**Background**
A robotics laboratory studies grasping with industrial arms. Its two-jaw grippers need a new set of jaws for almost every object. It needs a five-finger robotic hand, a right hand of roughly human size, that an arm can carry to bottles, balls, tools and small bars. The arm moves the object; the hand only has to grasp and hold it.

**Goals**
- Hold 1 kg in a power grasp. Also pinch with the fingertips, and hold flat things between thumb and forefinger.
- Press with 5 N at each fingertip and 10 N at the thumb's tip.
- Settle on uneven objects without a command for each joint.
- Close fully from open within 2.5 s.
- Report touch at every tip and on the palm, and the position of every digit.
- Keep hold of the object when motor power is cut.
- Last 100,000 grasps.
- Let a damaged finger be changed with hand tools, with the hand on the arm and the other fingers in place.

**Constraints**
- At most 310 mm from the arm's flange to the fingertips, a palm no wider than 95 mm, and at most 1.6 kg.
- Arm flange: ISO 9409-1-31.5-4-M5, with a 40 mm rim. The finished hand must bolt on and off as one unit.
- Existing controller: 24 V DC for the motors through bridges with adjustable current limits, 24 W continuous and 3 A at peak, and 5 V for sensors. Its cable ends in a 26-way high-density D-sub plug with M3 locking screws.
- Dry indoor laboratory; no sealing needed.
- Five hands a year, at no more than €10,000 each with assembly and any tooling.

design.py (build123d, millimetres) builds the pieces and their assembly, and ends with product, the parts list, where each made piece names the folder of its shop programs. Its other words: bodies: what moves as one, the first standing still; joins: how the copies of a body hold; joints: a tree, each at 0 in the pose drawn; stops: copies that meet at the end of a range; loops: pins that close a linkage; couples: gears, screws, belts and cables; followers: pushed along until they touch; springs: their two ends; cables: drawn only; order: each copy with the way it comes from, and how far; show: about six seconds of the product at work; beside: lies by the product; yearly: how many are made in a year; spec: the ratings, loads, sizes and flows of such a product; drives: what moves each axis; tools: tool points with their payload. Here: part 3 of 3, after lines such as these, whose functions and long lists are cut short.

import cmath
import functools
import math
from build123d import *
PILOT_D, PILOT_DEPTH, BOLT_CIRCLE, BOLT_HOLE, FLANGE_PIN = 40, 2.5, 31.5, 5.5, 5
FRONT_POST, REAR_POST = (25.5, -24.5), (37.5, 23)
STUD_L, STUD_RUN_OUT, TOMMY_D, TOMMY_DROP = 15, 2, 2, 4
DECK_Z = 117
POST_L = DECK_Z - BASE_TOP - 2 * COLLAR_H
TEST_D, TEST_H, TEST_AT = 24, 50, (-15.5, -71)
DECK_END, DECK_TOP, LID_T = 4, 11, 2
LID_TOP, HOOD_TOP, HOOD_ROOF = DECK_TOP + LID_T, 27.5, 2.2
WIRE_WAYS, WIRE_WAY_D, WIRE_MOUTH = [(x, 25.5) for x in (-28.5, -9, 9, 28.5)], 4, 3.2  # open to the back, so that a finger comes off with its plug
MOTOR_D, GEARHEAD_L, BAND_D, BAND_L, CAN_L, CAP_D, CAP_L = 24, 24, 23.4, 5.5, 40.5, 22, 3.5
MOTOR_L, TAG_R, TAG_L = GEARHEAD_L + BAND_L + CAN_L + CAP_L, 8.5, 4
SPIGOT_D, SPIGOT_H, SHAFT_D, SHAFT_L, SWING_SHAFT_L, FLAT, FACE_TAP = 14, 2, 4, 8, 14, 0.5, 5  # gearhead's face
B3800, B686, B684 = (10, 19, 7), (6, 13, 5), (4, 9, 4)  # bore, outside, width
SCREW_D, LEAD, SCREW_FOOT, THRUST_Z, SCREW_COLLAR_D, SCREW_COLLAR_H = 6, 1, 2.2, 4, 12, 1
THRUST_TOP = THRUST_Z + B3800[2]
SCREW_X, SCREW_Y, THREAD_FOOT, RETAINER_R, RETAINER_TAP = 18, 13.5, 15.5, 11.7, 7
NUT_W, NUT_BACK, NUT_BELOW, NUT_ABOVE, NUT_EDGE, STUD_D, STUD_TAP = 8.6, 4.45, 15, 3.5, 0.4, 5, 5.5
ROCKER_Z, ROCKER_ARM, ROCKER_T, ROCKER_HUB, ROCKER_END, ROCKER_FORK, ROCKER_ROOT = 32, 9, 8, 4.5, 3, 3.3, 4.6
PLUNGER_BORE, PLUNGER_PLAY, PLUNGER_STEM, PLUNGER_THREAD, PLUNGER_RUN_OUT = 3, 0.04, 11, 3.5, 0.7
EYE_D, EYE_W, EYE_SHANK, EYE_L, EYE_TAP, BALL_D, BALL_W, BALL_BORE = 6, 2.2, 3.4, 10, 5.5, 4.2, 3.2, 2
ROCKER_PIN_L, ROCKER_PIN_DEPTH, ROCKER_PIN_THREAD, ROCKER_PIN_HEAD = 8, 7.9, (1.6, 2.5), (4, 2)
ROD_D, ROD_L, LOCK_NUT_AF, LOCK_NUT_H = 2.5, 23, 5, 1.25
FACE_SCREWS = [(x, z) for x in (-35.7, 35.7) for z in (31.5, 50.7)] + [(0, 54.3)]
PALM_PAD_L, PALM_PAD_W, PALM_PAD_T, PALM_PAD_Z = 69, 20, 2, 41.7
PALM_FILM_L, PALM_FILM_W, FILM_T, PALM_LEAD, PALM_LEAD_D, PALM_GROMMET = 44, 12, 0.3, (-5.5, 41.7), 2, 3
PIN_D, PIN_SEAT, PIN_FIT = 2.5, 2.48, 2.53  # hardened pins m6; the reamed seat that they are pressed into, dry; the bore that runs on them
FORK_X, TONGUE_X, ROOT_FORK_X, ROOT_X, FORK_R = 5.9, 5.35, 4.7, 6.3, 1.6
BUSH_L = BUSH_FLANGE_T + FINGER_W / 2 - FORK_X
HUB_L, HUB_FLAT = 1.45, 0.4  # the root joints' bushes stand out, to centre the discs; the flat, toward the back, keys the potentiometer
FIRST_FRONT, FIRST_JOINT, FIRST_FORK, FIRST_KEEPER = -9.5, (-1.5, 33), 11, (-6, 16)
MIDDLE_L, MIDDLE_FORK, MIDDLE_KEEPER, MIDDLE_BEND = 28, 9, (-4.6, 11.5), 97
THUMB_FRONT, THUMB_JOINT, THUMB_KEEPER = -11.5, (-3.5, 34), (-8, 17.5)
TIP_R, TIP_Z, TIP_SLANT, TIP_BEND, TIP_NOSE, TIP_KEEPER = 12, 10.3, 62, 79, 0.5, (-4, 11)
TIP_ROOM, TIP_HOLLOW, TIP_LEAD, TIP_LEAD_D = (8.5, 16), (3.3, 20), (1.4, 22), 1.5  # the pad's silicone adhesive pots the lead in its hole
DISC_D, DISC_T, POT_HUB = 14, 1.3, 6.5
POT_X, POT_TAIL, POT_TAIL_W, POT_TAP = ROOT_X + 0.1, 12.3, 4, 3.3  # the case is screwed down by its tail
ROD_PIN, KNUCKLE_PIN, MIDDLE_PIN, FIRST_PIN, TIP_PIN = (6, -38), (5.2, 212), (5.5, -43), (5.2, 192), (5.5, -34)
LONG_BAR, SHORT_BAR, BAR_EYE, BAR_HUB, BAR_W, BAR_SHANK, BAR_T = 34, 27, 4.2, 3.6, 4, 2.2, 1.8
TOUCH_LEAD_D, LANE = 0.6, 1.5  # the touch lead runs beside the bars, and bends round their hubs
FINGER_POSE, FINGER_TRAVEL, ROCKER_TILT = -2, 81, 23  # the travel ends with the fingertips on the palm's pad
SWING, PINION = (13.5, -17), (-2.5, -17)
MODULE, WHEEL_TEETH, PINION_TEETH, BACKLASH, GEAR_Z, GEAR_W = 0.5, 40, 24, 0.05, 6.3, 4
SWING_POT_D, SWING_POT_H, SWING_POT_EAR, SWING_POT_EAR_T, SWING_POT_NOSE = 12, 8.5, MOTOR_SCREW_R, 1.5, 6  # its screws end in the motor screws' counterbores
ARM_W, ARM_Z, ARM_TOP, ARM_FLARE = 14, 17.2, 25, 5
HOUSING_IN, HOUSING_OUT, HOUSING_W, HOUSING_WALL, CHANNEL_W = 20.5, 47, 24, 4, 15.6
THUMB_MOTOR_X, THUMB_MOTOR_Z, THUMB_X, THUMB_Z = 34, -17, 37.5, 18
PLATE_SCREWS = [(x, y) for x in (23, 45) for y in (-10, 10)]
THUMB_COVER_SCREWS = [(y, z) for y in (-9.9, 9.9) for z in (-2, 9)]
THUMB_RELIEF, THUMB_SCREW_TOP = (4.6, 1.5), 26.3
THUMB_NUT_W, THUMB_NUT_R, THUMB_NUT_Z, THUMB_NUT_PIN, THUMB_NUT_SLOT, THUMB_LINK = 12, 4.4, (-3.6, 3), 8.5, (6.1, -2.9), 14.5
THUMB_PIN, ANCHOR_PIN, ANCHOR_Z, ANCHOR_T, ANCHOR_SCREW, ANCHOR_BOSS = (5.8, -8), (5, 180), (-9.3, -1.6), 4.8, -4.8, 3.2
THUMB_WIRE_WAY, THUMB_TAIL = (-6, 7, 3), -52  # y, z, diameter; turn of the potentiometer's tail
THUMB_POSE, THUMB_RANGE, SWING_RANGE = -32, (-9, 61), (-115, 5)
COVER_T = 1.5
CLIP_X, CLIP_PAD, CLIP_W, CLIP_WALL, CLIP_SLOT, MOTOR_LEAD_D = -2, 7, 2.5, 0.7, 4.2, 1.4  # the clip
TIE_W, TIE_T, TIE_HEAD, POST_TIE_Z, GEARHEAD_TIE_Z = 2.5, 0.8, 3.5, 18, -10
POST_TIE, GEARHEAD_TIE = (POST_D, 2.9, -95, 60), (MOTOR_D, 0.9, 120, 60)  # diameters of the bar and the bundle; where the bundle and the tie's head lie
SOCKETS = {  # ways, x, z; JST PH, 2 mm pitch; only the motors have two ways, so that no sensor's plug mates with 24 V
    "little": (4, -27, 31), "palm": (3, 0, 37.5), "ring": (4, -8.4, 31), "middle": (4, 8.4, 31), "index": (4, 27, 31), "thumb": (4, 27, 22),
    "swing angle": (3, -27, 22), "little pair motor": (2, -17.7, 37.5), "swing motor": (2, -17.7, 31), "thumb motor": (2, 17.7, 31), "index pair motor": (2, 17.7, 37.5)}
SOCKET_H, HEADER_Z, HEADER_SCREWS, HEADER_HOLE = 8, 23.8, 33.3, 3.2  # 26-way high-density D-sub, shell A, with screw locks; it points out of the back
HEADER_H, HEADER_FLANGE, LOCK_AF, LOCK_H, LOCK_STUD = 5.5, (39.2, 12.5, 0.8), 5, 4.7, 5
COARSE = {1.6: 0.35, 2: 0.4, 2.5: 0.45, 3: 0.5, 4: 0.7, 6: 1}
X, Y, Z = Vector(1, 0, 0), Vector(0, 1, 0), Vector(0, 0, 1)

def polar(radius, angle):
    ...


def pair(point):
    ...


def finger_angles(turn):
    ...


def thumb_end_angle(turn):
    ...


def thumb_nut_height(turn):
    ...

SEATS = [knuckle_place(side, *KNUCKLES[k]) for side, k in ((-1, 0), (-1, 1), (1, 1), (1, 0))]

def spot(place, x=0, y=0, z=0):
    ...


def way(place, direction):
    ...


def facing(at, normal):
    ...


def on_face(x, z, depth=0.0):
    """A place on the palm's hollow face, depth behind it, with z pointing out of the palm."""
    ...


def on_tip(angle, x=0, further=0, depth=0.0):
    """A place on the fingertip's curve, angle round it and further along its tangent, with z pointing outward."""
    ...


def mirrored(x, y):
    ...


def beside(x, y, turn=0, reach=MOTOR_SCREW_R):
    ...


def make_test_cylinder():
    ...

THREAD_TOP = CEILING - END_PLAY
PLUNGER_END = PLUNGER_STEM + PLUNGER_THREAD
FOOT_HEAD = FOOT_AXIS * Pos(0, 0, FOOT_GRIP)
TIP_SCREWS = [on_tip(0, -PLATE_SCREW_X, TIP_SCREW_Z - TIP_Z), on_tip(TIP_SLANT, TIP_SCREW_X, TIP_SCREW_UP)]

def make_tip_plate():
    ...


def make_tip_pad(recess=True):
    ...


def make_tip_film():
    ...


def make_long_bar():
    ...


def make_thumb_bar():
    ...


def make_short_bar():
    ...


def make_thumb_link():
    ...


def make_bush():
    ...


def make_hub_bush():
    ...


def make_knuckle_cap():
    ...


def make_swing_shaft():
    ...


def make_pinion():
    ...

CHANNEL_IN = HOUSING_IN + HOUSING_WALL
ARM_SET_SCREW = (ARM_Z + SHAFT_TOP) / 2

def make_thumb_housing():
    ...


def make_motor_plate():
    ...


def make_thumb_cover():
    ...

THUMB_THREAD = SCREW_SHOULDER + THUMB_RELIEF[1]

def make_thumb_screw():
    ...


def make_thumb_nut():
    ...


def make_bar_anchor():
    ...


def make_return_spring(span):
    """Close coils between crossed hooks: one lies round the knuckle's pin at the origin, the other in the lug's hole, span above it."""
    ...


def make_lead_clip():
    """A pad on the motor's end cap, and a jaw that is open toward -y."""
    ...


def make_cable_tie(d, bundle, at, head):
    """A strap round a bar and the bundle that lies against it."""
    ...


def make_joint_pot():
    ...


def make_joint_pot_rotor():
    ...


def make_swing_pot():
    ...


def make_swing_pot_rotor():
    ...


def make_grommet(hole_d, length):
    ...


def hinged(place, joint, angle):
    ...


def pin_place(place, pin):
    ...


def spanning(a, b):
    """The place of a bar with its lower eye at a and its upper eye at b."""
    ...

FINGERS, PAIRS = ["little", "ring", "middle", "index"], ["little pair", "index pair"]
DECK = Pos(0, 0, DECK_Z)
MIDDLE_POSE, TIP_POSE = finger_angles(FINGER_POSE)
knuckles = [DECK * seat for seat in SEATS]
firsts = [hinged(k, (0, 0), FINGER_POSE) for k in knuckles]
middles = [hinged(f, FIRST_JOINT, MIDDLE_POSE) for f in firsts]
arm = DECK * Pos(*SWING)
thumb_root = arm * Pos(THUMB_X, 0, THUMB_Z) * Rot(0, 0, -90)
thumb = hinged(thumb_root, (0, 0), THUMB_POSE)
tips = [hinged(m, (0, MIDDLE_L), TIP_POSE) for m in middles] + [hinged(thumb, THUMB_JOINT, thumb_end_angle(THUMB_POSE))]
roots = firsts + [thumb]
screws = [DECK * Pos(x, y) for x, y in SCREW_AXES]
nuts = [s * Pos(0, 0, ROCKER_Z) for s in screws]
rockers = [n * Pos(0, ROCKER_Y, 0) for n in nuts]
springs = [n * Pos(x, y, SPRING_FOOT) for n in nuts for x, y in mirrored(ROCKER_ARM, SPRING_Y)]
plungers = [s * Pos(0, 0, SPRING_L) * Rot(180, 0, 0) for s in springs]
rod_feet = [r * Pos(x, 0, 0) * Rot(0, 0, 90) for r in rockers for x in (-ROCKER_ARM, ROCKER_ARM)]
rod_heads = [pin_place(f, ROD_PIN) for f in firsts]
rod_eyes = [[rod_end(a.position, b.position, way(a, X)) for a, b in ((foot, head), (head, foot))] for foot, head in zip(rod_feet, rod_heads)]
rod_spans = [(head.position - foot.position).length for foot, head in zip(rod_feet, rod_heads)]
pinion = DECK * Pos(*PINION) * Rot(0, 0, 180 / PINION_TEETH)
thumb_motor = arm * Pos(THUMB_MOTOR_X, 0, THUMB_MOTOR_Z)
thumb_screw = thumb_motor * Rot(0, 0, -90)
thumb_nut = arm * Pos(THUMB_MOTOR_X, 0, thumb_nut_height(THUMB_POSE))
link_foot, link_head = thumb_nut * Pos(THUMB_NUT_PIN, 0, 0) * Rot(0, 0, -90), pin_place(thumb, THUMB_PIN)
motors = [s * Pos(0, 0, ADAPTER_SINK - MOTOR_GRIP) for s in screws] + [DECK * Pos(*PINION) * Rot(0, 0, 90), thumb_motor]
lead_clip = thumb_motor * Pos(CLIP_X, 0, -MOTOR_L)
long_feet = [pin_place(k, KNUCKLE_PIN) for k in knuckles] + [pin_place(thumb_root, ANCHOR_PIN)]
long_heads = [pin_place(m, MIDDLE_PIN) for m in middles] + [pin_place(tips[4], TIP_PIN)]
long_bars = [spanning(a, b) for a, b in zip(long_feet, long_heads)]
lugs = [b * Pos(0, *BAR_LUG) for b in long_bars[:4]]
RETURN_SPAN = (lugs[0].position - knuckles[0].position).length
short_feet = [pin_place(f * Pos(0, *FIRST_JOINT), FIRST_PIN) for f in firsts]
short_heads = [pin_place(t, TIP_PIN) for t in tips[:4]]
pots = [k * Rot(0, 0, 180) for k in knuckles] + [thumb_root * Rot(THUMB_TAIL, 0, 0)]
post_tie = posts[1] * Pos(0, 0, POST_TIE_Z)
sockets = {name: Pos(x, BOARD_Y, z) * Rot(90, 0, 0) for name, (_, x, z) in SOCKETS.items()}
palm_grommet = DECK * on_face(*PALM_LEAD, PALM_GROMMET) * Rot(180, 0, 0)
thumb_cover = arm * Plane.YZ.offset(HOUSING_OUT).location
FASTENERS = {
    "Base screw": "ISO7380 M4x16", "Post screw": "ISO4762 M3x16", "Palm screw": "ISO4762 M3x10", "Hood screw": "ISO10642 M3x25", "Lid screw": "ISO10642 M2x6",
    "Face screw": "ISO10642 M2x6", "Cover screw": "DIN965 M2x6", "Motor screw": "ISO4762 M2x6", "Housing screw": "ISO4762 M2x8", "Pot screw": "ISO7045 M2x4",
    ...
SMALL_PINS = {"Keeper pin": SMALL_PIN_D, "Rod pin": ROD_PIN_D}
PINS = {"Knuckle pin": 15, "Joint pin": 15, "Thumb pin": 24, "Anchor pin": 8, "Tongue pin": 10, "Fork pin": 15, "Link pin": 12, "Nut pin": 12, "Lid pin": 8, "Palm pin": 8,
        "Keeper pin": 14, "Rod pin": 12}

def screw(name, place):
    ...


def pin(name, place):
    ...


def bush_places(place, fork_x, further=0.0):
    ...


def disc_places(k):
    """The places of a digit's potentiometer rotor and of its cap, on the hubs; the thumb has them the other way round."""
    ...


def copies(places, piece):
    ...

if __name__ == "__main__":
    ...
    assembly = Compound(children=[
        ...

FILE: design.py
        *copies(tips, make_tip_plate()),  # Tip plate
        *[screw("Tip screw", t * place) for t in tips for place in TIP_SCREWS],  # Tip screw
        *copies(tips, make_tip_film()),  # Tip sensor
        *copies(tips, make_tip_pad()),  # Tip pad
        *copies(long_bars[:4], make_long_bar()),  # Long bar
        long_bars[4] * make_thumb_bar(),  # Thumb bar-1
        *copies([spanning(k, lug) for k, lug in zip(knuckles, lugs)], make_return_spring(RETURN_SPAN)),  # Return spring
        *copies([spanning(a, b) for a, b in zip(short_feet, short_heads)], make_short_bar()),  # Short bar
        *copies([b for p in roots for b in bush_places(p, ROOT_FORK_X)], make_hub_bush()),  # Hub bush
        *copies([b for p in middles + tips for b in bush_places(p, FORK_X)], make_bush()),  # Bush
        *[pin("Knuckle pin", p) for p in knuckles],  # Knuckle pin
        pin("Thumb pin", thumb_root),  # Thumb pin-1
        *[pin("Joint pin", p) for p in middles + tips],  # Joint pin
        *[pin("Anchor pin", p) for p in long_feet],  # Anchor pin
        *[pin("Tongue pin", p) for p in long_heads[:4] + short_heads + long_heads[4:]],  # Tongue pin
        *[pin("Fork pin", p) for p in short_feet],  # Fork pin
        *[pin("Rod pin", p) for p in rod_heads],  # Rod pin
        pin("Link pin", link_head),  # Link pin-1
        *[pin("Keeper pin", p * Pos(0, *at)) for places, at in ((firsts, FIRST_KEEPER), (middles, MIDDLE_KEEPER), ([thumb], THUMB_KEEPER), (tips, TIP_KEEPER)) for p in places],  # Keeper pin
        *copies(pots, make_joint_pot()),  # Joint potentiometer
        *copies([disc_places(k)[0] for k in range(5)], make_joint_pot_rotor()),  # Joint potentiometer rotor
        *[screw("Tail screw", p * facing((POT_X + DISC_T, 0, -POT_TAIL), X)) for p in pots],  # Tail screw
        *copies([disc_places(k)[1] for k in range(5)], make_knuckle_cap()),  # Knuckle cap
        arm * make_swing_shaft(),  # Swing shaft-1
        pinion * make_pinion(),  # Pinion-1
        DECK * Pos(*PINION, LID_TOP) * make_swing_pot(),  # Swing potentiometer-1
        pinion * Pos(0, 0, LID_TOP) * make_swing_pot_rotor(),  # Swing potentiometer rotor-1
        *[screw("Pot screw", DECK * Pos(PINION[0], PINION[1] + s * SWING_POT_EAR, LID_TOP + SWING_POT_EAR_T)) for s in (-1, 1)],  # Pot screw
        arm * make_thumb_housing(),  # Thumb housing-1
        arm * facing((HOUSING_IN, *THUMB_WIRE_WAY[:2]), -X) * make_grommet(THUMB_WIRE_WAY[2], HOUSING_WALL),  # Thumb grommet-1
        screw("Arm screw", arm * Pos(0, 0, ARM_TOP)),  # Arm screw-1
        screw("Arm set screw", arm * facing((FLAT - B686[0] / 2 - 4, 0, ARM_SET_SCREW), -X)),  # Arm set screw-1
        arm * make_motor_plate(),  # Motor plate-1
        *[screw("Housing screw", arm * facing((x, y, THUMB_MOTOR_Z), -Z)) for x, y in PLATE_SCREWS],  # Housing screw
        thumb_cover * make_thumb_cover(),  # Thumb cover-1
        *[screw("Thumb cover screw", thumb_cover * Pos(y, z, COVER_T)) for y, z in THUMB_COVER_SCREWS],  # Thumb cover screw
        thumb_screw * make_thumb_screw(),  # Thumb screw-1
        thumb_nut * make_thumb_nut(),  # Thumb nut-1
        pin("Nut pin", link_foot),  # Nut pin-1
        spanning(link_foot, link_head) * make_thumb_link(),  # Thumb link-1
        thumb_root * make_bar_anchor(),  # Bar anchor-1
        screw("Anchor screw", arm * facing((HOUSING_IN, 0, THUMB_Z + ANCHOR_SCREW), -X)),  # Anchor screw-1
        lead_clip * make_lead_clip(),  # Lead clip-1
        thumb_motor * Pos(0, 0, GEARHEAD_TIE_Z) * make_cable_tie(*GEARHEAD_TIE),  # Gearhead tie-1
        post_tie * make_cable_tie(*POST_TIE),  # Post tie-1
        Pos(*TEST_AT) * make_test_cylinder(),  # Test cylinder-1
    ])


# ---- Product
def named(piece, *numbers):
    return [f"{piece}-{n}" for n in numbers]


def two(piece, k):
    """The k-th two copies of a piece."""
    return named(piece, 2 * k - 1, 2 * k)


def xyz(vector):
    return [round(v, 4) for v in vector]


def made(material, finish, **more):
    return {"material": material, "finish": finish, **more}


def bought(name, finish, grams, **more):
    return {"bought": name, "finish": finish, "grams": grams, **more}


def thread(male, d, start, end):
    return {"male": male, "d": d, "pitch": COARSE[d], "from": list(start), "to": list(end)}


FRAME, LIMB, SHEET = (made(f"aluminium {grade}", "aluminium") for grade in ("6061-T6", "7075-T6", "5052-H32"))
STAINLESS, BRONZE = made("stainless steel 303", "stainless steel"), made("phosphor bronze", "bronze")
BLACK_STEEL, SOFT = made("steel C45", "blackened steel"), made("silicone", "#b4b8b4 rubber")
ALLOY_STEEL = made("alloy steel 42CrMo4", "blackened steel")  # bar as sold, about 30 HRC
GEARMOTOR, SWING_GEARMOTOR = (f"geared DC motor 24 mm, 24 V 5 W 6000 rpm, {ratio}:1" for ratio in (25, 300))
JOINT_POT, SWING_POT = "thin ring potentiometer 14 mm, 10 k, 5 V", "hollow-shaft potentiometer 12 mm, 10 k, 5 V"
THRUST_BEARING, ROD_END = "double-row angular-contact ball bearing 3800, 10 x 19 x 7, C0 1400 N", "miniature rod end M2.5, 2 mm bore"
FACE_HOLES = [thread(False, 2, (x, y, 0), (x, y, -FACE_TAP)) for x, y in beside(0, 0)]

pieces = {
    **dict.fromkeys(["Base plate", "Front post", "Rear post", "Deck", "Gear lid", "Hood", "Palm frame"], FRAME),
    **dict.fromkeys(["First phalanx", "Middle phalanx", "Tip phalanx", "Thumb phalanx", "Thumb housing", "Rocker"], LIMB),
    **dict.fromkeys(["Palm face", "Back cover", "Long face plate", "Short face plate", "Tip plate"], SHEET),
    **dict.fromkeys(["Motor plate", "Long bar", "Short bar", "Thumb link"], STAINLESS),
    **dict.fromkeys(["Swing shaft", "Pinion", "Nut guide"], ALLOY_STEEL),
    "Knuckle": BLACK_STEEL, "Bar anchor": BLACK_STEEL, "Palm pad": SOFT, "Tip pad": SOFT, "Bush": BRONZE, "Hub bush": BRONZE,
    "Lead screw": {**ALLOY_STEEL, "threads": [thread(True, SCREW_D, (0, 0, THREAD_FOOT), (0, 0, THREAD_TOP))]},
    "Finger nut": {**BRONZE, "threads": [thread(False, SCREW_D, (0, 0, NUT_ABOVE), (0, 0, -NUT_BELOW))]},
    "Thumb screw": {**ALLOY_STEEL, "threads": [thread(True, SCREW_D, (0, 0, THUMB_THREAD), (0, 0, THUMB_SCREW_TOP))]},
    "Thumb nut": {**BRONZE, "threads": [thread(False, SCREW_D, *((0, 0, z) for z in THUMB_NUT_Z))]},
    "Thumb cover": made("stainless steel 304", "stainless steel"), "Rocker spring": made("spring steel", "steel"),
    "Knuckle cap": made("aluminium 6061-T6", "black anodised aluminium"), "Junction board": made("FR4", "#dcdcd2 plastic"),
    "Collar": made("aluminium 6061-T6", "polished aluminium"), "Header bracket": FRAME, "Motor adapter": LIMB, "Thumb bar": STAINLESS, "Ball spacer": BRONZE,
    "Plunger": {**STAINLESS, "threads": [thread(True, ROD_D, (0, 0, PLUNGER_STEM + PLUNGER_RUN_OUT), (0, 0, PLUNGER_END))]}}
pieces["Front post"] = {**FRAME, "threads": [thread(True, 4, (0, 0, POST_L + STUD_RUN_OUT), (0, 0, POST_L + STUD_L))]}
pieces["Deck"] = {**FRAME, "threads": [thread(False, 4, (x, y, 0), (x, y, DECK_TOP)) for x, y in mirrored(*FRONT_POST)]}
pieces = {name: {"folder": name.lower().replace(" ", "_"), **piece} for name, piece in pieces.items()}
pieces |= {name: {"bought": size, "finish": "stainless steel"} for name, size in FASTENERS.items()}
pieces |= {name: bought("countersunk cross-recess screw DIN 965 M1.6x4 A2", "stainless steel", 0.07, threads=[thread(True, 1.6, (0, 0, -0.7), (0, 0, -4))])
           for name, size in FASTENERS.items() if size == "DIN965 M1.6x4"}

pieces["Cover screw"] = bought("countersunk cross-recess screw DIN 965 M2x6 A2", "stainless steel", 0.16, threads=[thread(True, 2, (0, 0, -0.9), (0, 0, -6))])
pieces["Knuckle screw"]["finish"] = "blackened steel"
for name, length in PINS.items():
    size, grams = (f"ground to {SMALL_PINS[name]}", 0.025) if name in SMALL_PINS else (f"ISO 8734 A, {PIN_D} m6", 0.038)
    pieces[name] = bought(f"hardened dowel pin, {size} x {length}", "steel", round(grams * length, 2), material="bearing steel 100Cr6")
pieces |= {
    "Gearhead": bought(GEARMOTOR, "black paint", 39.5, threads=FACE_HOLES), "Gearhead shaft": bought(GEARMOTOR, "steel", 1.5),
    "Swing gearhead": bought(SWING_GEARMOTOR, "black paint", 44, threads=FACE_HOLES), "Swing gearhead shaft": bought(SWING_GEARMOTOR, "steel", 3),
    "Motor flange": bought(GEARMOTOR, "stainless steel", 8), "Motor": bought(GEARMOTOR, "#4a4d4c paint", 71), "Motor cap": bought(GEARMOTOR, "steel", 5),
    "Swing motor flange": bought(SWING_GEARMOTOR, "stainless steel", 8), "Swing motor": bought(SWING_GEARMOTOR, "#4a4d4c paint", 71),
    "Swing motor cap": bought(SWING_GEARMOTOR, "steel", 5),
    "Bearing outer": {"bought": "BEARING 686"}, "Bearing inner": {"bought": "BEARING 686"},
    "Top bearing outer": {"bought": "BEARING 684"}, "Top bearing inner": {"bought": "BEARING 684"},
    "Thrust bearing outer": bought(THRUST_BEARING, "steel", 5), "Thrust bearing inner": bought(THRUST_BEARING, "steel", 2.5),
    "Snap ring": bought("flat-wire snap ring for a 10 mm shaft, 9.5 x 12 x 0.8", "blackened steel", 0.25, material="spring steel", flexible=True),
    "Wave washer": bought("wave washer for bearing preload, 10.5 x 12.8, 1 mm free, 30 N at 0.5 mm", "steel", 0.06, material="spring steel", flexible=True),
    "Rod": {"bought": f"ROD M{ROD_D}x{ROD_L}", "material": "bolt steel 23MnB4"},  # class 8.8
    **dict.fromkeys(["Lock nut", "Plunger nut"], {"bought": f"ISO4035 M{ROD_D}"}), "Rocker washer": {"bought": "ISO7089 M2.5"}, "Retainer washer": {"bought": "ISO7089 M2.5"},
    "Cable grommet": bought("split nylon push-in cable grommet 4 x 4", "white plastic", 0.03),
    "Palm grommet": bought("nylon push-in cable grommet 2 x 3", "white plastic", 0.01), "Thumb grommet": bought("nylon push-in cable grommet 3 x 4", "white plastic", 0.02),
    "Rod eye": bought(ROD_END, "blackened steel", 0.5, threads=[thread(False, ROD_D, (0, 0, -EYE_L), (0, 0, EYE_TAP - EYE_L))]),
    "Rod ball": bought(ROD_END, "steel", 0.2),
    "Rocker pin": bought("precision socket shoulder screw, 1.98 x 8, M1.6 x 2.5, hardened", "steel", 0.4, material="stainless steel 420",
                         threads=[thread(True, ROCKER_PIN_THREAD[0], (0, 0, 0), (0, 0, -ROCKER_PIN_THREAD[1]))]),
    "Return spring": bought("extension spring with crossed hooks, wire 0.45, outside 3.5, 26 coils, free 17.3, 0.57 N/mm, initial tension 2.5 N", "steel", 0.33,
                            material="spring steel", flexible=True),
    "Lead clip": bought("nylon cable clip with a pad for bonding, 7 x 7", "black plastic", 0.1, material="PA6"),
    **{name: bought("nylon cable tie 2.5 x 100", f"{colour} plastic", 0.2, material="PA6", flexible=True) for name, colour in (("Gearhead tie", "black"), ("Post tie", "white"))},
    "Joint potentiometer": bought(JOINT_POT, "black plastic", 0.4), "Joint potentiometer rotor": bought(JOINT_POT, "dark grey plastic", 0.1),
    "Swing potentiometer": bought(SWING_POT, "stainless steel", 3), "Swing potentiometer rotor": bought(SWING_POT, "black plastic", 0.2),
    "Tip sensor": bought("force-sensing resistor film 7.6 x 24 mm, 5 V", "black plastic", 0.1), "Palm sensor": bought("force-sensing resistor film 12 x 44 mm, 5 V", "black plastic", 0.3),
    **{f"{word}-way socket": bought(f"keyed connector JST PH {ways}-way with plug, 2 A", "white plastic", 0.1 * ways + 0.1) for word, ways in (("Two", 2), ("Three", 3), ("Four", 4))},
    "Header": bought("supply and signal socket, 26-way high-density D-sub with M3 inserts and board locks, 24 V 3 A", "steel", 7.6,
                     threads=[thread(False, 3, *((x, y, HEADER_H + HEADER_FLANGE[2] - depth) for depth in (0, LOCK_STUD))) for x, y in mirrored(HEADER_SCREWS / 2, 0)]),
    "Screw lock": bought("D-sub hexagon screw lock M3, 5 across flats", "steel", 0.7, threads=[thread(True, 3, (0, 0, 0), (0, 0, -LOCK_STUD))]),
    "Test cylinder": bought(f"aluminium round bar {TEST_D} x {TEST_H}", "aluminium", 61, prop=True)}

DIGITS = FINGERS + ["thumb"]
bodies, joints, loops, joins, stops, followers, sprung = {"frame": []}, [], [], [], [], [], []


def hinge(name, on, moves, place, axis=X, **more):
    joints.append({"name": name, "type": "hinge", "on": on, "moves": moves, "at": xyz(place.position), "axis": xyz(way(place, axis)), **more})


def loop(a, b, place, **more):
    loops.append({"between": [a, b], "at": xyz(place.position), "axis": xyz(way(place, X)), **more})


def join(how, piece, *others):
    joins.extend([other, piece, how] for other in others)


def nut_lift(turn):
    """How far a finger nut has risen when both its fingers have turned so far."""
    lifts = []
    for knuckle, foot, span in zip(knuckles[:2], rod_feet, rod_spans):
        reach = pin_place(hinged(knuckle, (0, 0), FINGER_POSE + turn), ROD_PIN).position - foot.position
        lifts.append(reach.Z - math.sqrt(span ** 2 - reach.X ** 2 - reach.Y ** 2))
    return sum(lifts) / 2


STROKE = round(nut_lift(FINGER_TRAVEL) - 0.1, 1)
PLUNGER_TRAVEL = round(ROCKER_ARM * math.sin(math.radians(ROCKER_TILT)), 2)
THUMB_STROKE = [round(thumb_nut_height(THUMB_POSE + turn) - thumb_nut_height(THUMB_POSE), 2) for turn in THUMB_RANGE]

for k, name in enumerate(PAIRS, 1):
    bodies[f"{name} screw"] = [f"{p}-{k}" for p in ("Gearhead shaft", "Lead screw", "Thrust bearing inner", "Snap ring", "Top bearing inner")]
    bodies[f"{name} nut"] = [f"{p}-{k}" for p in ("Finger nut", "Rocker washer", "Rocker screw")]
    bodies[f"{name} rocker"] = [f"Rocker-{k}"] + two("Rocker pin", k) + two("Rod ball", k)
    joints.append({"name": name, "type": "slide", "on": "frame", "moves": f"{name} nut", "at": xyz(nuts[k - 1].position), "axis": xyz(Z), "range": [0, STROKE]})
    hinge(f"{name} screw", "frame", f"{name} screw", screws[k - 1] * Pos(0, 0, THRUST_TOP), Z)
    hinge(f"{name} rocker", f"{name} nut", f"{name} rocker", rockers[k - 1], Y, range=[-ROCKER_TILT, ROCKER_TILT], after={name: STROKE / 2}, holds_by="load")  # the grasp tilts it against its springs
    join("press", "Deck-1", f"Thrust bearing outer-{k}", f"Palm pin-{k}", f"Lid pin-{k}")
    join("press", "Palm frame-1", f"Top bearing outer-{k}")
    join("press", f"Lead screw-{k}", f"Thrust bearing inner-{k}")
    join("snap", f"Lead screw-{k}", f"Snap ring-{k}")
    join("glue", f"Rocker-{k}", *two("Rocker pin", k))  # thread locker, here and in the next three
    join("glue", f"Finger nut-{k}", f"Rocker screw-{k}")
    join("glue", f"Gearhead-{k}", *two("Motor screw", k))
    join("glue", "Deck-1", *two("Adapter screw", k))

for k, name in enumerate(FINGERS, 1):
    first, middle, tip, rod = (f"{name} {part}" for part in ("first", "middle", "tip", "rod"))
    rocker, nut, plunger = f"{PAIRS[k > 2]} rocker", f"{PAIRS[k > 2]} nut", f"{name} plunger"
    bodies[first] = ([f"{p}-{k}" for p in ("First phalanx", "Long face plate", "Keeper pin", "Fork pin", "Rod pin", "Joint potentiometer rotor", "Knuckle cap")]
                     + two("Plate screw", k) + two("Hub bush", k) + two("Bush", k) + two("Ball spacer", k) + [f"Rod ball-{k + 4}"])
    bodies[middle] = [f"{p}-{k}" for p in ("Middle phalanx", "Short face plate", "Joint pin", "Tongue pin")] + [f"Keeper pin-{k + 4}"] + two("Plate screw", k + 4) + two("Bush", k + 4)
    bodies[rod] = [f"Rod-{k}", f"Lock nut-{k}", f"Rod eye-{k}", f"Rod eye-{k + 4}"]
    bodies[f"{name} long bar"], bodies[f"{name} short bar"] = [f"Long bar-{k}"], [f"Short bar-{k}"]
    bodies[plunger] = [f"{p}-{k}" for p in ("Plunger", "Plunger nut", "Rocker spring")]
    bends = [end - start for start, end in zip((MIDDLE_POSE, TIP_POSE), finger_angles(FINGER_POSE + FINGER_TRAVEL))]
    hinge(f"{name} base", "frame", first, knuckles[k - 1], range=[-2, FINGER_TRAVEL])
    hinge(f"{name} middle", first, middle, middles[k - 1], range=[-2, int(bends[0])])
    hinge(f"{name} end", middle, tip, tips[k - 1], range=[-1, int(bends[1])])
    hinge(f"{name} long bar", "frame", f"{name} long bar", long_feet[k - 1])
    hinge(f"{name} short bar", first, f"{name} short bar", short_feet[k - 1])
    joints.append({"name": rod, "type": "ball", "on": rocker, "moves": rod, "at": xyz(rod_feet[k - 1].position), "axis": xyz(-way(rod_eyes[k - 1][0], -Z))})
    joints.append({"name": plunger, "type": "slide", "on": nut, "moves": plunger, "at": xyz(springs[k - 1].position), "axis": xyz(Z), "range": [-PLUNGER_TRAVEL, 0]})
    stops.append({"joint": plunger, "at": 0, "between": [f"Plunger nut-{k}", f"Finger nut-{(k + 1) // 2}"]})
    followers.append({"joint": plunger, "between": [f"Plunger-{k}", f"Rocker-{(k + 1) // 2}"], "toward": 1})
    sprung += [{"copy": f"Rocker spring-{k}", "from": [nut, xyz(springs[k - 1].position)], "to": [plunger, xyz(plungers[k - 1].position)]},
               {"copy": f"Return spring-{k}", "from": ["frame", xyz(knuckles[k - 1].position)], "to": [f"{name} long bar", xyz(lugs[k - 1].position)]}]
    loop(f"{name} long bar", middle, long_heads[k - 1])
    loop(f"{name} short bar", tip, short_heads[k - 1])
    loop(rod, first, rod_heads[k - 1], type="ball")
    join("press", f"Knuckle-{k}", f"Knuckle pin-{k}", f"Anchor pin-{k}")
    join("press", f"Hub bush-{2 * k - 1}", f"Joint potentiometer rotor-{k}")
    join("press", f"Hub bush-{2 * k}", f"Knuckle cap-{k}")
    join("press", f"First phalanx-{k}", *two("Hub bush", k), *two("Bush", k), f"Keeper pin-{k}", f"Fork pin-{k}")
    join("glue", f"First phalanx-{k}", f"Rod pin-{k}")  # retaining compound
    join("press", f"Middle phalanx-{k}", *two("Bush", k + 4), f"Keeper pin-{k + 4}", f"Joint pin-{k}", f"Tongue pin-{k}")
    join("glue", f"Plunger-{k}", f"Plunger nut-{k}")  # thread locker
    join("glue", "Palm frame-1", f"Knuckle screw-{k}")  # thread locker
    join("glue", f"Rod-{k}", f"Rod eye-{k + 4}")  # thread locker; the length is set at the lower eye

for k, name in enumerate(DIGITS, 1):
    pins = [f"Joint pin-{k + 4}", f"Tongue pin-{k + 4}", f"Keeper pin-{k + 9}"]
    bodies[f"{name} tip"] = [f"{p}-{k}" for p in ("Tip phalanx", "Tip plate", "Tip sensor", "Tip pad")] + pins + two("Tip screw", k)
    join("press", f"Tip phalanx-{k}", *pins)
    join("glue", f"Tip plate-{k}", f"Tip sensor-{k}", f"Tip pad-{k}")

bodies |= {
    "thumb arm": ([f"{p}-1" for p in ("Thumb housing", "Swing shaft", "Arm screw", "Arm set screw", "Motor plate", "Thumb cover", "Bar anchor", "Anchor screw", "Thumb pin", "Thumb grommet")]
                  + ["Gearhead-3", "Motor flange-3", "Motor-3", "Motor cap-3", "Lead clip-1", "Gearhead tie-1", "Thrust bearing outer-3", "Anchor pin-5", "Joint potentiometer-5", "Tail screw-5"]
                  + two("Bearing inner", 1) + two("Motor screw", 4) + named("Housing screw", 1, 2, 3, 4) + named("Thumb cover screw", 1, 2, 3, 4)),
    "swing pinion": ["Pinion-1", "Swing gearhead shaft-1", "Set screw-1", "Swing potentiometer rotor-1"],
    "thumb screw": ["Thumb screw-1", "Gearhead shaft-3", "Thrust bearing inner-3", "Snap ring-3"],
    "thumb nut": ["Thumb nut-1", "Nut pin-1"], "thumb link": ["Thumb link-1"], "thumb bar": ["Thumb bar-1"],
    "thumb first": (["Thumb phalanx-1", "Short face plate-5", "Keeper pin-9", "Link pin-1", "Joint potentiometer rotor-5", "Knuckle cap-5"]
                    + two("Plate screw", 9) + two("Hub bush", 5) + two("Bush", 9))}
thumb_ends = [thumb_end_angle(THUMB_POSE + turn) - thumb_end_angle(THUMB_POSE) for turn in THUMB_RANGE]
hinge("thumb swing", "frame", "thumb arm", arm * Pos(0, 0, GEAR_Z), Z, range=list(SWING_RANGE))
hinge("swing pinion", "frame", "swing pinion", pinion * Pos(0, 0, GEAR_Z), Z)
hinge("thumb screw", "thumb arm", "thumb screw", thumb_screw * Pos(0, 0, THRUST_TOP), Z)
joints.append({"name": "thumb nut", "type": "slide", "on": "thumb arm", "moves": "thumb nut", "at": xyz(thumb_nut.position), "axis": xyz(Z), "range": THUMB_STROKE})
hinge("thumb base", "thumb arm", "thumb first", thumb_root, range=list(THUMB_RANGE))
hinge("thumb end", "thumb first", "thumb tip", tips[4], range=[int(a) for a in thumb_ends])
hinge("thumb link", "thumb nut", "thumb link", link_foot)
hinge("thumb bar", "thumb arm", "thumb bar", long_feet[4])
stops.append({"joint": "thumb nut", "at": THUMB_STROKE[0], "between": ["Thumb nut-1", "Motor plate-1"]})
loop("thumb link", "thumb first", link_head)
loop("thumb bar", "thumb tip", long_heads[4])
join("press", "Thumb phalanx-1", *two("Hub bush", 5), *two("Bush", 9), "Keeper pin-9", "Link pin-1")
join("press", "Swing shaft-1", *two("Bearing inner", 1))
join("snap", "Thumb screw-1", "Snap ring-3")
for a, b in (("Thumb pin-1", "Thumb housing-1"), ("Anchor pin-5", "Bar anchor-1"), ("Nut pin-1", "Thumb nut-1"), ("Thrust bearing inner-3", "Thumb screw-1"), ("Bearing outer-1", "Deck-1"),
             ("Knuckle cap-5", "Hub bush-9"), ("Joint potentiometer rotor-5", "Hub bush-10"), ("Swing potentiometer rotor-1", "Swing gearhead shaft-1")):
    join("press", b, a)
for piece, locked in (("Pinion-1", "Set screw-1"), ("Thumb housing-1", "Arm set screw-1"), ("Swing shaft-1", "Arm screw-1")):
    join("glue", piece, locked)  # thread locker
join("glue", "Swing gearhead-1", *two("Motor screw", 3))  # thread locker
join("glue", "Gearhead-3", *two("Motor screw", 4))  # thread locker
join("glue", "Motor cap-3", "Lead clip-1")  # epoxy, which also sets the leads in the clip
join("tie", "Gearhead-3", "Gearhead tie-1")
join("tie", "Front post-2", "Post tie-1")
GROMMETS = named("Cable grommet", 1, 2, 3, 4)
join("press", "Deck-1", *GROMMETS)
join("press", "Palm frame-1", "Palm grommet-1")
join("press", "Thumb housing-1", "Thumb grommet-1")
join("glue", "Palm face-1", "Palm sensor-1", "Palm pad-1")
ALL_SOCKETS = named("Two-way socket", 1, 2, 3, 4) + named("Three-way socket", 1, 2) + named("Four-way socket", 1, 2, 3, 4, 5)
join("solder", "Junction board-1", *ALL_SOCKETS, "Header-1")


def put(parts, direction=None, travel=20):
    step = {"put": [parts] if isinstance(parts, str) else parts}
    return step | {"from": xyz(direction.normalized()), "travel": travel} if direction else step


def group(name, *steps):
    return {"group": name, "steps": list(steps)}


def gearmotor(k):
    return [f"{p}-{k}" for p in ("Gearhead", "Gearhead shaft", "Motor flange", "Motor", "Motor cap")]


def bearing(k, kind="Bearing"):
    return [f"{kind} outer-{k}", f"{kind} inner-{k}"]


def journalled(k, name):
    """A screw gets its bearing and snap ring."""
    return [put(name), put(bearing(k, "Thrust bearing"), -Z, 12), put(f"Snap ring-{k}", -Z, 5)]


def bushed(phalanx, place, top, root=None):
    """A phalanx gets its bushes from inside its forks, and then slides on from behind, just under the shoulder of the one above."""
    name = phalanx.lower().replace("-", " ")
    forks = [(two("Bush", top), BUSH_L, Z)] + ([(two("Hub bush", root), BUSH_L + HUB_L, -Z)] if root else [])
    presses = [{"put": [bush], "path": [xyz(way(place, X) * side * length), xyz(way(place, out) * 12)]} for both, length, out in forks for bush, side in zip(both, (1, -1))]
    return [group(name, put(phalanx), *presses), {"put": [f"@{name}"], "path": [xyz(way(place, -Z) * (1.2 if "first" in name else 2)), xyz(way(place, Y) * 30)]}]


def plated(place, keeper, plate, screws_k):
    return [put(f"Keeper pin-{keeper}", way(place, X)), put(plate, way(place, -Y), 10), put(two("Plate screw", screws_k), way(place, -Y), 10)]


def tip_steps(k):
    tip = tips[k - 1]
    outward = way(tip * on_tip(TIP_SLANT / 2), Z)
    return [put(f"Tip phalanx-{k}"), put(f"Keeper pin-{k + 9}", way(tip, X)), put(f"Tip plate-{k}", outward, 15),
            *[put(name, way(tip * place, Z), 10) for name, place in zip(two("Tip screw", k), TIP_SCREWS)], put(f"Tip sensor-{k}", outward, 10), put(f"Tip pad-{k}", outward, 15)]


def discs(k):
    side = way(pots[k - 1], X)
    return [put([f"Joint potentiometer-{k}", f"Joint potentiometer rotor-{k}"], side, 10), put(f"Tail screw-{k}", side, 10), put(f"Knuckle cap-{k}", -side, 10)]


def finger_group(k):
    n, side = k - 1, way(knuckles[k - 1], X)
    rod = group(f"rod {k}", put(f"Rod-{k}"), put(f"Lock nut-{k}", way(rod_eyes[n][0], Z), 10),
                *[put([f"Rod eye-{m}", f"Rod ball-{m}"], way(eye, Z), 10) for m, eye in zip((k, k + 4), rod_eyes[n])])
    return group(f"{FINGERS[n]} finger", *tip_steps(k), put(f"Short bar-{k}", short_feet[n].position - short_heads[n].position, 12), put(f"Tongue pin-{k + 4}", side, 15),
                 *bushed(f"Middle phalanx-{k}", middles[n], k + 4), put(f"Joint pin-{k + 4}", side), *plated(middles[n], k + 4, f"Short face plate-{k}", k + 4),
                 put(f"Long bar-{k}", long_feet[n].position - long_heads[n].position, 12), put(f"Tongue pin-{k}", side, 15), put(f"Return spring-{k}") | {"in_place": "opened"},
                 put(f"Knuckle-{k}", way(knuckles[n], -Z), 15), put(f"Anchor pin-{k}", side, 15), *bushed(f"First phalanx-{k}", firsts[n], k, k),
                 put([f"Joint pin-{k}", f"Knuckle pin-{k}", f"Fork pin-{k}"], side), *plated(firsts[n], k, f"Long face plate-{k}", k),
                 rod, put(f"@rod {k}", way(knuckles[n], Y), 12), put(two("Ball spacer", k), way(knuckles[n], Y), 12), put(f"Rod pin-{k}", side, 15), *discs(k))


def drive_steps(k):
    """A lead screw goes into the deck with its bearing. Its nut gets springs, plungers and rocker on the bench, where the plungers are set."""
    name, nut = f"{PAIRS[k - 1]} drive", f"{PAIRS[k - 1]} nut"
    return [group(name, *journalled(k, f"Lead screw-{k}")), put(f"@{name}", Z, 15), put(two("Retainer washer", k), Z, 5), put(two("Retainer screw", k), Z, 8),
            group(nut, put(f"Finger nut-{k}"), put(two("Rocker spring", k), Z, 20), put(two("Plunger", k), Z, 25), put(two("Plunger nut", k), -Z, 5),
                  put(f"Rocker-{k}", Y, 15), put(f"Rocker washer-{k}", Y, 5), put(f"Rocker screw-{k}", Y, 8)), put(f"@{nut}", Z, 40)]


def finger_steps(k):
    """A finger comes from behind and drops into its seat, with its rod's eye in the rocker's fork. The same two screws take it off again."""
    knuckle = knuckles[k - 1]
    return [finger_group(k), {"put": [f"@{FINGERS[k - 1]} finger"], "path": [xyz(way(knuckle, Z) * 8), xyz(way(knuckle, Y) * 45)]},
            put(f"Knuckle screw-{k}", way(knuckle * FOOT_HEAD, Z), 25), put(f"Rocker pin-{k}", Y, 15)]


def motor_steps(k):
    name = f"{PAIRS[k - 1]} motor"
    return [group(name, put(gearmotor(k)), put(f"Motor adapter-{k}", Z, 10), put(two("Motor screw", k), Z, 10)), put(f"@{name}", -Z), put(two("Adapter screw", k), -Z, 10)]


palm_steps = [put("Palm frame-1"), *[put(bearing(k, "Top bearing"), -Z, 55) for k in (1, 2)], put("Palm grommet-1", way(palm_grommet, Z), 25)]
palm_steps += [put(two("Nut guide", 1), -Z, 45), put(named("Guide screw", *range(1, 9)), -Y, 10)]
palm_steps += [put("Palm face-1", -Y, 10), *[put(f"Face screw-{k}", way(on_face(*at), Z), 10) for k, at in enumerate(FACE_SCREWS, 1)], put("Palm sensor-1", -Y, 10), put("Palm pad-1", -Y, 10)]

thumb_steps = [
    put("Thumb housing-1"), put("Thumb grommet-1", -X, 10),
    group("thumb digit", *tip_steps(5), put("Thumb bar-1", long_feet[4].position - long_heads[4].position, 12), put("Tongue pin-9", -Y, 15), put("Bar anchor-1", -X, 12),
          put("Anchor pin-5", -Y, 15), *bushed("Thumb phalanx-1", thumb, 9, 5), put("Joint pin-9", -Y), *plated(thumb, 9, "Short face plate-5", 9),
          put("Thumb link-1", -Z, 12), put("Link pin-1", -Y, 15), *discs(5), put("Thumb nut-1", -Z, 10), put("Nut pin-1", -Y)),
    put("@thumb digit", X, 40), put("Anchor screw-1", -X, 10), put("Thumb pin-1", Y, 26),
    group("thumb drive", *journalled(3, "Thumb screw-1")), put("@thumb drive", -Z, 30),
    group("thumb motor", put("Motor plate-1"), put(gearmotor(3), -Z), put(two("Motor screw", 4), Z, 15), put("Lead clip-1", -Z, 10)),
    put("Thumb cover-1", X, 10), put(named("Thumb cover screw", 1, 2, 3, 4), X, 10), put("@thumb motor", -Z), put(named("Housing screw", 1, 2, 3, 4), -Z, 12)]

order = [
    put("Deck-1"), put(bearing(1), Z, 15), put(two("Lid pin", 1) + two("Palm pin", 1) + GROMMETS, Z, 15),
    group("swing motor", put([f"Swing {p}-1" for p in ("gearhead", "gearhead shaft", "motor flange", "motor", "motor cap")]), put("Pinion-1", Z, 15), put("Set screw-1", way(pinion, Y), 8)),
    put("@swing motor", -Z), put(two("Motor screw", 3), Z, 15), *drive_steps(1), *drive_steps(2),
    put("Swing shaft-1", Z, 15), put(bearing(2), Z, 15), put("Wave washer-1", Z, 10), put("Gear lid-1", Z, 50), put(named("Lid screw", 1, 2, 3), Z, 12),
    group("thumb", *thumb_steps), put("@thumb", Z, 120), put("Arm screw-1", Z, 12), put("Arm set screw-1", -X, 8),
    put(["Swing potentiometer-1", "Swing potentiometer rotor-1"], Z, 15), put(two("Pot screw", 1), Z, 15), put("Hood-1", Z, 60), put(two("Hood screw", 1), Z, 30),
    put(two("Post screw", 1), Z, 25), put(named("Collar", 7, 8), -Z, 15), put(two("Rear post", 1), -Z, 15),
    group("palm", *palm_steps), put("@palm", Z, 55), put(two("Palm screw", 1), -Z, 12), *[step for k in (1, 2, 3, 4) for step in finger_steps(k)],
    put("Back cover-1", Y, 10), put(named("Cover screw", *range(1, 6)), Y, 10), *motor_steps(1), *motor_steps(2),
    *[step for k in (1, 2) for step in (group(f"front post {k}", put(f"Front post-{k}"), put(f"Collar-{k + 4}", Z)), put(f"@front post {k}", -Z))],
    group("board", put("Junction board-1"), put(ALL_SOCKETS, -Y, 10), put("Header-1", Y, 10), put("Header bracket-1", Y), put(two("Screw lock", 1), Y, 10)),
    put("@board", Y), put(named("Board screw", 1, 2, 3, 4), Y, 10),
    group("base", put("Base plate-1"), put(named("Collar", 1, 2, 3, 4), Z, 10)), put("@base", -Z), put(named("Base screw", 1, 2, 3, 4) + two("Bracket screw", 1), -Z),
    put(["Gearhead tie-1", "Post tie-1"]) | {"in_place": "tied"}, put("Test cylinder-1", -Y)]


def along(body, place, *points):
    return [(body, spot(place, *p)) for p in points]


def lead(d, colour, stops):
    points = [p for _, p in stops]
    heading = lambda k: sum(((b - a).normalized() for a, b in zip(points[max(k - 1, 0):k + 1], points[max(k, 1):k + 2])), Vector()).normalized()
    return {"d": d, "finish": f"{colour} plastic", "through": [[body, xyz(p), xyz(heading(k))] for k, (body, p) in enumerate(stops)]}


def plug_in(socket, shift=0, rise=4):
    """The last bend of a lead into its plug."""
    return along("frame", sockets[socket], (shift, rise, SOCKET_H + 6), (shift, 0, SOCKET_H + 2.5), (shift, 0, SOCKET_H))


def down_the_back(k, shift, socket, reach=0):
    """From the back of the palm through the deck, and down between motors and board."""
    x, y = WIRE_WAYS[k][0] + shift, WIRE_WAYS[k][1]
    return (along("frame", DECK, (x, y + reach, DECK_END + 2), (x, y + reach, -1), (x, y - 1.5, -10), (x, y - 1.5, -MOTOR_L + 14), (x, y - 1.5, -MOTOR_L + 4))
            + along("frame", sockets[socket], (shift, 8.5, 6)) + plug_in(socket, shift, 5.5))


def tip_lead(body, tip):
    """From the film, in a bow through the tip's room, behind the keeper pin and down in front of the end joint."""
    return [(body, spot(tip * on_tip(TIP_LEAD[1], TIP_LEAD[0]), z=-depth)) for depth in (0, 2)] + along(body, tip, (1.8, -2.1, 11.3), (LANE, -2.4, 6))


def past_hub(hub, *angles):
    """Points in the lead's lane round a bar's hub, on the side toward the joint's pin."""
    return [(LANE, *pair(hub + polar(BAR_HUB / 2 + TOUCH_LEAD_D + 0.3, angle))) for angle in angles]


def thumb_loop(lane, through, bow, bundle):
    """Through the clip in a lane, toward +x or -x; round the free loop; up under the post's tie, and round the post into the cage."""
    clip = along("thumb arm", lead_clip, *[(x * through, lane[0], lane[1] - TAG_L) for x in (-CLIP_W, CLIP_W / 2)])
    shift = Vector(0, *lane) if through > 0 else Vector()
    tied = polar(1, POST_TIE[2]) * ((POST_TIE[0] + POST_TIE[1]) / 2 + bundle)
    inward = [(*pair(tied * polar(reach, turn)), z + bundle.imag) for reach, turn, z in ((1.05, -45, 4), (1.2, -120, 4.5), (1.7, -170, 4))]
    return (clip + [(body, Vector(*p) + shift) for body, p in zip(("thumb arm", "frame"), bow)]
            + along("frame", post_tie, (*pair(tied * 1.45 + 2), -3.8), (*pair(tied), -TIE_W / 2), (*pair(tied), TIE_W / 2), *inward))


LANES = (-32, -4.1, 4.1, 32)  # the fingers' leads pass beside the rockers
OUTER_LOOP, INNER_LOOP = [(46, -20.5, 17), (32, -39, 14)], [(38, -23.5, 19), (28.5, -41, 16.5)]  # the loop is 43 mm and longer, and the full swing takes 31
cables = []
for k, name in enumerate(FINGERS):
    x, knuckle = LANES[k], knuckles[k]
    exit_x = spot(SEATS[k], 0, 10, -20).X
    down = lambda shift: along("frame", DECK, (0.7 * exit_x + 0.3 * x + shift, 27.2, 48), *[(x + shift, 27.2, z) for z in (44.5, 40, 26)]) + down_the_back(k, shift, name, 0.5)
    touch = (tip_lead(f"{name} tip", tips[k]) + along(f"{name} middle", middles[k], (LANE, -1.2, 21), (LANE, -1, 12), (LANE, 2, 5.5))
             + along(f"{name} first", firsts[k], *past_hub(complex(*FIRST_JOINT) + polar(*FIRST_PIN), 35), (LANE, -2.2, 25), (LANE, -3.6, 18), (2.2, -3.2, 13), (LANE, -0.8, 8.5))
             + along("frame", knuckle, *past_hub(polar(*KNUCKLE_PIN), 30), (0.8, 1, -10), (0.9, 1.7, -14), (2.3, 3.3, -15.8), (2.6, 7, -16.3), (1.6, 9.3, -17.8)))
    angle = along("frame", knuckle, (-7.1, POT_TAIL_W / 2, -11.3), (-7.1, 7, -11), (-4, 9.2, -10.8), (-1.6, 9.3, -14.5))
    cables += [lead(TOUCH_LEAD_D, "white", touch + down(0.7)), lead(0.9, "white", angle + down(-0.7))]
cables.append(lead(0.8, "white", along("frame", DECK * on_face(*PALM_LEAD), (0, 0, 0), (0, 0, -3.5))
                   + along("frame", DECK, (-3.6, 11.5, 38), (-3.2, 15, 24), (-6.5, 23.5, 14)) + down_the_back(1, 0, "palm", -0.8)))
for shift, d, start in ((0.55, TOUCH_LEAD_D, tip_lead("thumb tip", tips[4]) + along("thumb first", thumb, (LANE, -4.8, 27), (LANE, -5.6, 20.5), (2.2, -5, 14.5), (LANE, -2, 8.5))
                         + along("thumb arm", thumb_root, *past_hub(polar(*ANCHOR_PIN), 0), (LANE, -3, -4.2), (3.2, -5, -7.2), (5.3, -8.5, -10.2))),
                        (-0.55, 0.8, along("thumb arm", pots[4], (POT_X + DISC_T / 2, POT_TAIL_W / 2, -POT_TAIL)))):
    y, z = THUMB_WIRE_WAY[0] + shift, THUMB_WIRE_WAY[1]
    wall = [(CHANNEL_IN, y, z), (HOUSING_IN, y, z), (HOUSING_IN - 1.3, y, z - 3), (HOUSING_IN - 0.7, y, -3), (HOUSING_IN - 0.7, 2 + shift, THUMB_MOTOR_Z + 1),
            (HOUSING_IN + 1.5, 6 + shift, THUMB_MOTOR_Z - 2.5), (HOUSING_IN + 4.5, 9.7 + shift, THUMB_MOTOR_Z - 4.5)]
    on_motor = pair(polar(MOTOR_D / 2 + d / 2 + 0.02, GEARHEAD_TIE[2] - 3 * shift))
    motor_side = [(*on_motor, level_z) for level_z in (GEARHEAD_TIE_Z + 3, GEARHEAD_TIE_Z - 2, 12 - MOTOR_L, 1 - MOTOR_L)] + [(-6.5, 6, -MOTOR_L - 3.5 + shift)]
    cables.append(lead(d, "white", start + along("thumb arm", arm, *wall) + along("thumb arm", thumb_motor, *motor_side)
                       + thumb_loop((1.6, math.copysign(MOTOR_LEAD_D - d, shift) / 2), 1, OUTER_LOOP, math.copysign(1, shift))
                       + along("frame", Location(), (29 + shift, -4, 20.5)) + plug_in("thumb", shift, 1)))
cables.append(lead(1.5, "white", along("frame", DECK, (PINION[0] - SWING_POT_D / 2 - 2.5, PINION[1], LID_TOP + 6.5), (-15.5, -21.5, 21), (-17, -29, 20.5), (-18, -32.3, 12),
                                       (-19.5, -32, 1), (-19.5, -25, -6.5), (-25, -14, -9), (-32, 2, -11), (-33, 15, -17), (-31.5, 21, -40), (-32.5, 18, -78)) + plug_in("swing angle", rise=3.5)))
for side in (-1, 1):
    for k, name in enumerate(("little pair motor", "index pair motor", "swing motor")):
        tag = spot(motors[k], side * TAG_R, 0, -MOTOR_L - TAG_L)
        middle = Vector((tag.X + SOCKETS[name][1]) / 2 + side, tag.Y / 2 + 2, SOCKETS[name][2] - 2.5)
        cables.append(lead(1.2, "white", [("frame", p) for p in (tag, tag - Z * 2, middle)] + plug_in(name, side, -1)))
    lane, arc = (0, OUTER_LOOP) if side < 0 else (-MOTOR_LEAD_D, INNER_LOOP)
    cables.append(lead(MOTOR_LEAD_D, "white", along("thumb arm", thumb_motor, (side * TAG_R, 0, -MOTOR_L - TAG_L)) + thumb_loop((lane, 0), -side, arc, side * 0.72j)
                       + along("frame", Location(), (23 - side, -4, 24)) + plug_in("thumb motor", -side, -1)))

product = {
    "name": "Belgrade/USC five-finger robot hand, Model II",
    "yearly": 5,
    "pieces": pieces, "bodies": bodies, "joins": joins, "joints": joints, "loops": loops,
    "couples": [
        *[{"follows": f"{name} screw", "drive": name, "ratio": -360 / LEAD, "between": [f"Lead screw-{k}", f"Finger nut-{k}"]} for k, name in enumerate(PAIRS, 1)],
        {"follows": "thumb screw", "drive": "thumb nut", "ratio": -360 / LEAD, "between": ["Thumb screw-1", "Thumb nut-1"]},
        {"follows": "swing pinion", "drive": "thumb swing", "ratio": -WHEEL_TEETH / PINION_TEETH, "between": ["Pinion-1", "Swing shaft-1"]}],
    "stops": stops, "followers": followers, "springs": sprung,
    # 8 mN m at 6000 rpm through 25:1 gives 0.16 N m at 240 rpm. With MoS2 grease on threads and guides (friction 0.12) an M6 screw makes 299 N of that,
    # and the guides leave 265 N (fingers) and 275 N (thumb). Peak is at twice the current. 5 N on both tips of a pair takes 189 to 253 N with
    # the return springs, and 10 N on the thumb 100 to 170 N. The screws hold without current.
    "drives": [
        *[{"joint": name, "by": [f"Gearhead-{k}", f"Gearhead shaft-{k}"], "rated": 250, "peak": 500, "speed": 4} for k, name in enumerate(PAIRS, 1)],
        {"joint": "thumb nut", "by": ["Gearhead-3", "Gearhead shaft-3"], "rated": 180, "peak": 360, "speed": 4},
        {"joint": "thumb swing", "by": ["Swing gearhead-1", "Swing gearhead shaft-1"], "rated": 0.6, "peak": 1, "speed": 72}],
    "tools": [{"on": "Palm pad-1", "at": [0, -20, DECK_Z + PALM_PAD_Z], "payload_kg": 1}],
    # The controller and its stop button stand in a box of their own, on a round cable that is clamped in its hood, which screws to the header's bracket;
    # the button cuts the 24 V and leaves the sensors live.
    # 24 V, 3 A, fused: four current-limited H-bridges, each on two pins of the header and two leads to its motor. The finger screws get 0.3 A, 0.6 A at peak;
    # the thumb's screw 0.2 A, 0.4 A at peak; the swing 0.1 A, 0.14 A at peak, which spares its gearhead and teeth.
    # 5 V, 0.1 A: six potentiometers (three-core leads) and six touch films (twin leads, high-flex, in a PTFE jacket), each to an analogue input through the board's filters.
    # A digit's film and potentiometer share a four-way plug; the palm's film and the swing potentiometer each have a three-way plug.
    # Every sensor socket has 5 V on pin 1, a signal on pin 2 and ground on pin 3, which the palm's plug leaves empty.
    "cables": cables, "order": order, "beside": ["Test cylinder-1"],
    "show": [
        {"move": {"thumb swing": -106, "little pair": 3, "index pair": 3}, "seconds": 1.5},
        {"move": {"little pair": 4.4, "index pair": 4.4, "thumb nut": 1.9}, "seconds": 0.4},
        {"move": {"little pair": 6.05, "index pair": 6.05, "little pair rocker": 10.6, "index pair rocker": -10.6}, "seconds": 0.5},
        {"move": {"little pair": 2.5, "index pair": 2.5, "thumb nut": 0, "little pair rocker": 0, "index pair rocker": 0}, "seconds": 0.9},
        {"move": {"little pair": 6.2, "index pair": 6.2, "thumb swing": 0}, "seconds": 1.5},
        {"move": {"thumb nut": 2.6}, "seconds": 0.7},
        {"move": {"little pair": 0, "index pair": 0, "thumb nut": 0}, "seconds": 1.6}],
    "spec": {
        "grams": 1200,
        "size": [None, None, 277], "volts": 24, "watts": 24, "mates": [["Base plate-1", f"PCD {BOLT_CIRCLE}"]],
        "work": [{"drive": name, "by": "motor", "out": out, "travel": travel, "newtons": moment, "rated": rated} for name, out, travel, moment, rated in (
            ("little pair", "ring base", 80, 500, 250), ("index pair", "middle base", 80, 500, 250), ("thumb nut", "thumb base", 68, 600, 180))],
        "loads": [{"on": f"Tip phalanx-{k}", "newtons": 5 if k < 5 else 10, "way": xyz(way(tip, Y)), "at": xyz(spot(tip * on_tip(TIP_SLANT / 2)))} for k, tip in enumerate(tips, 1)]},
}
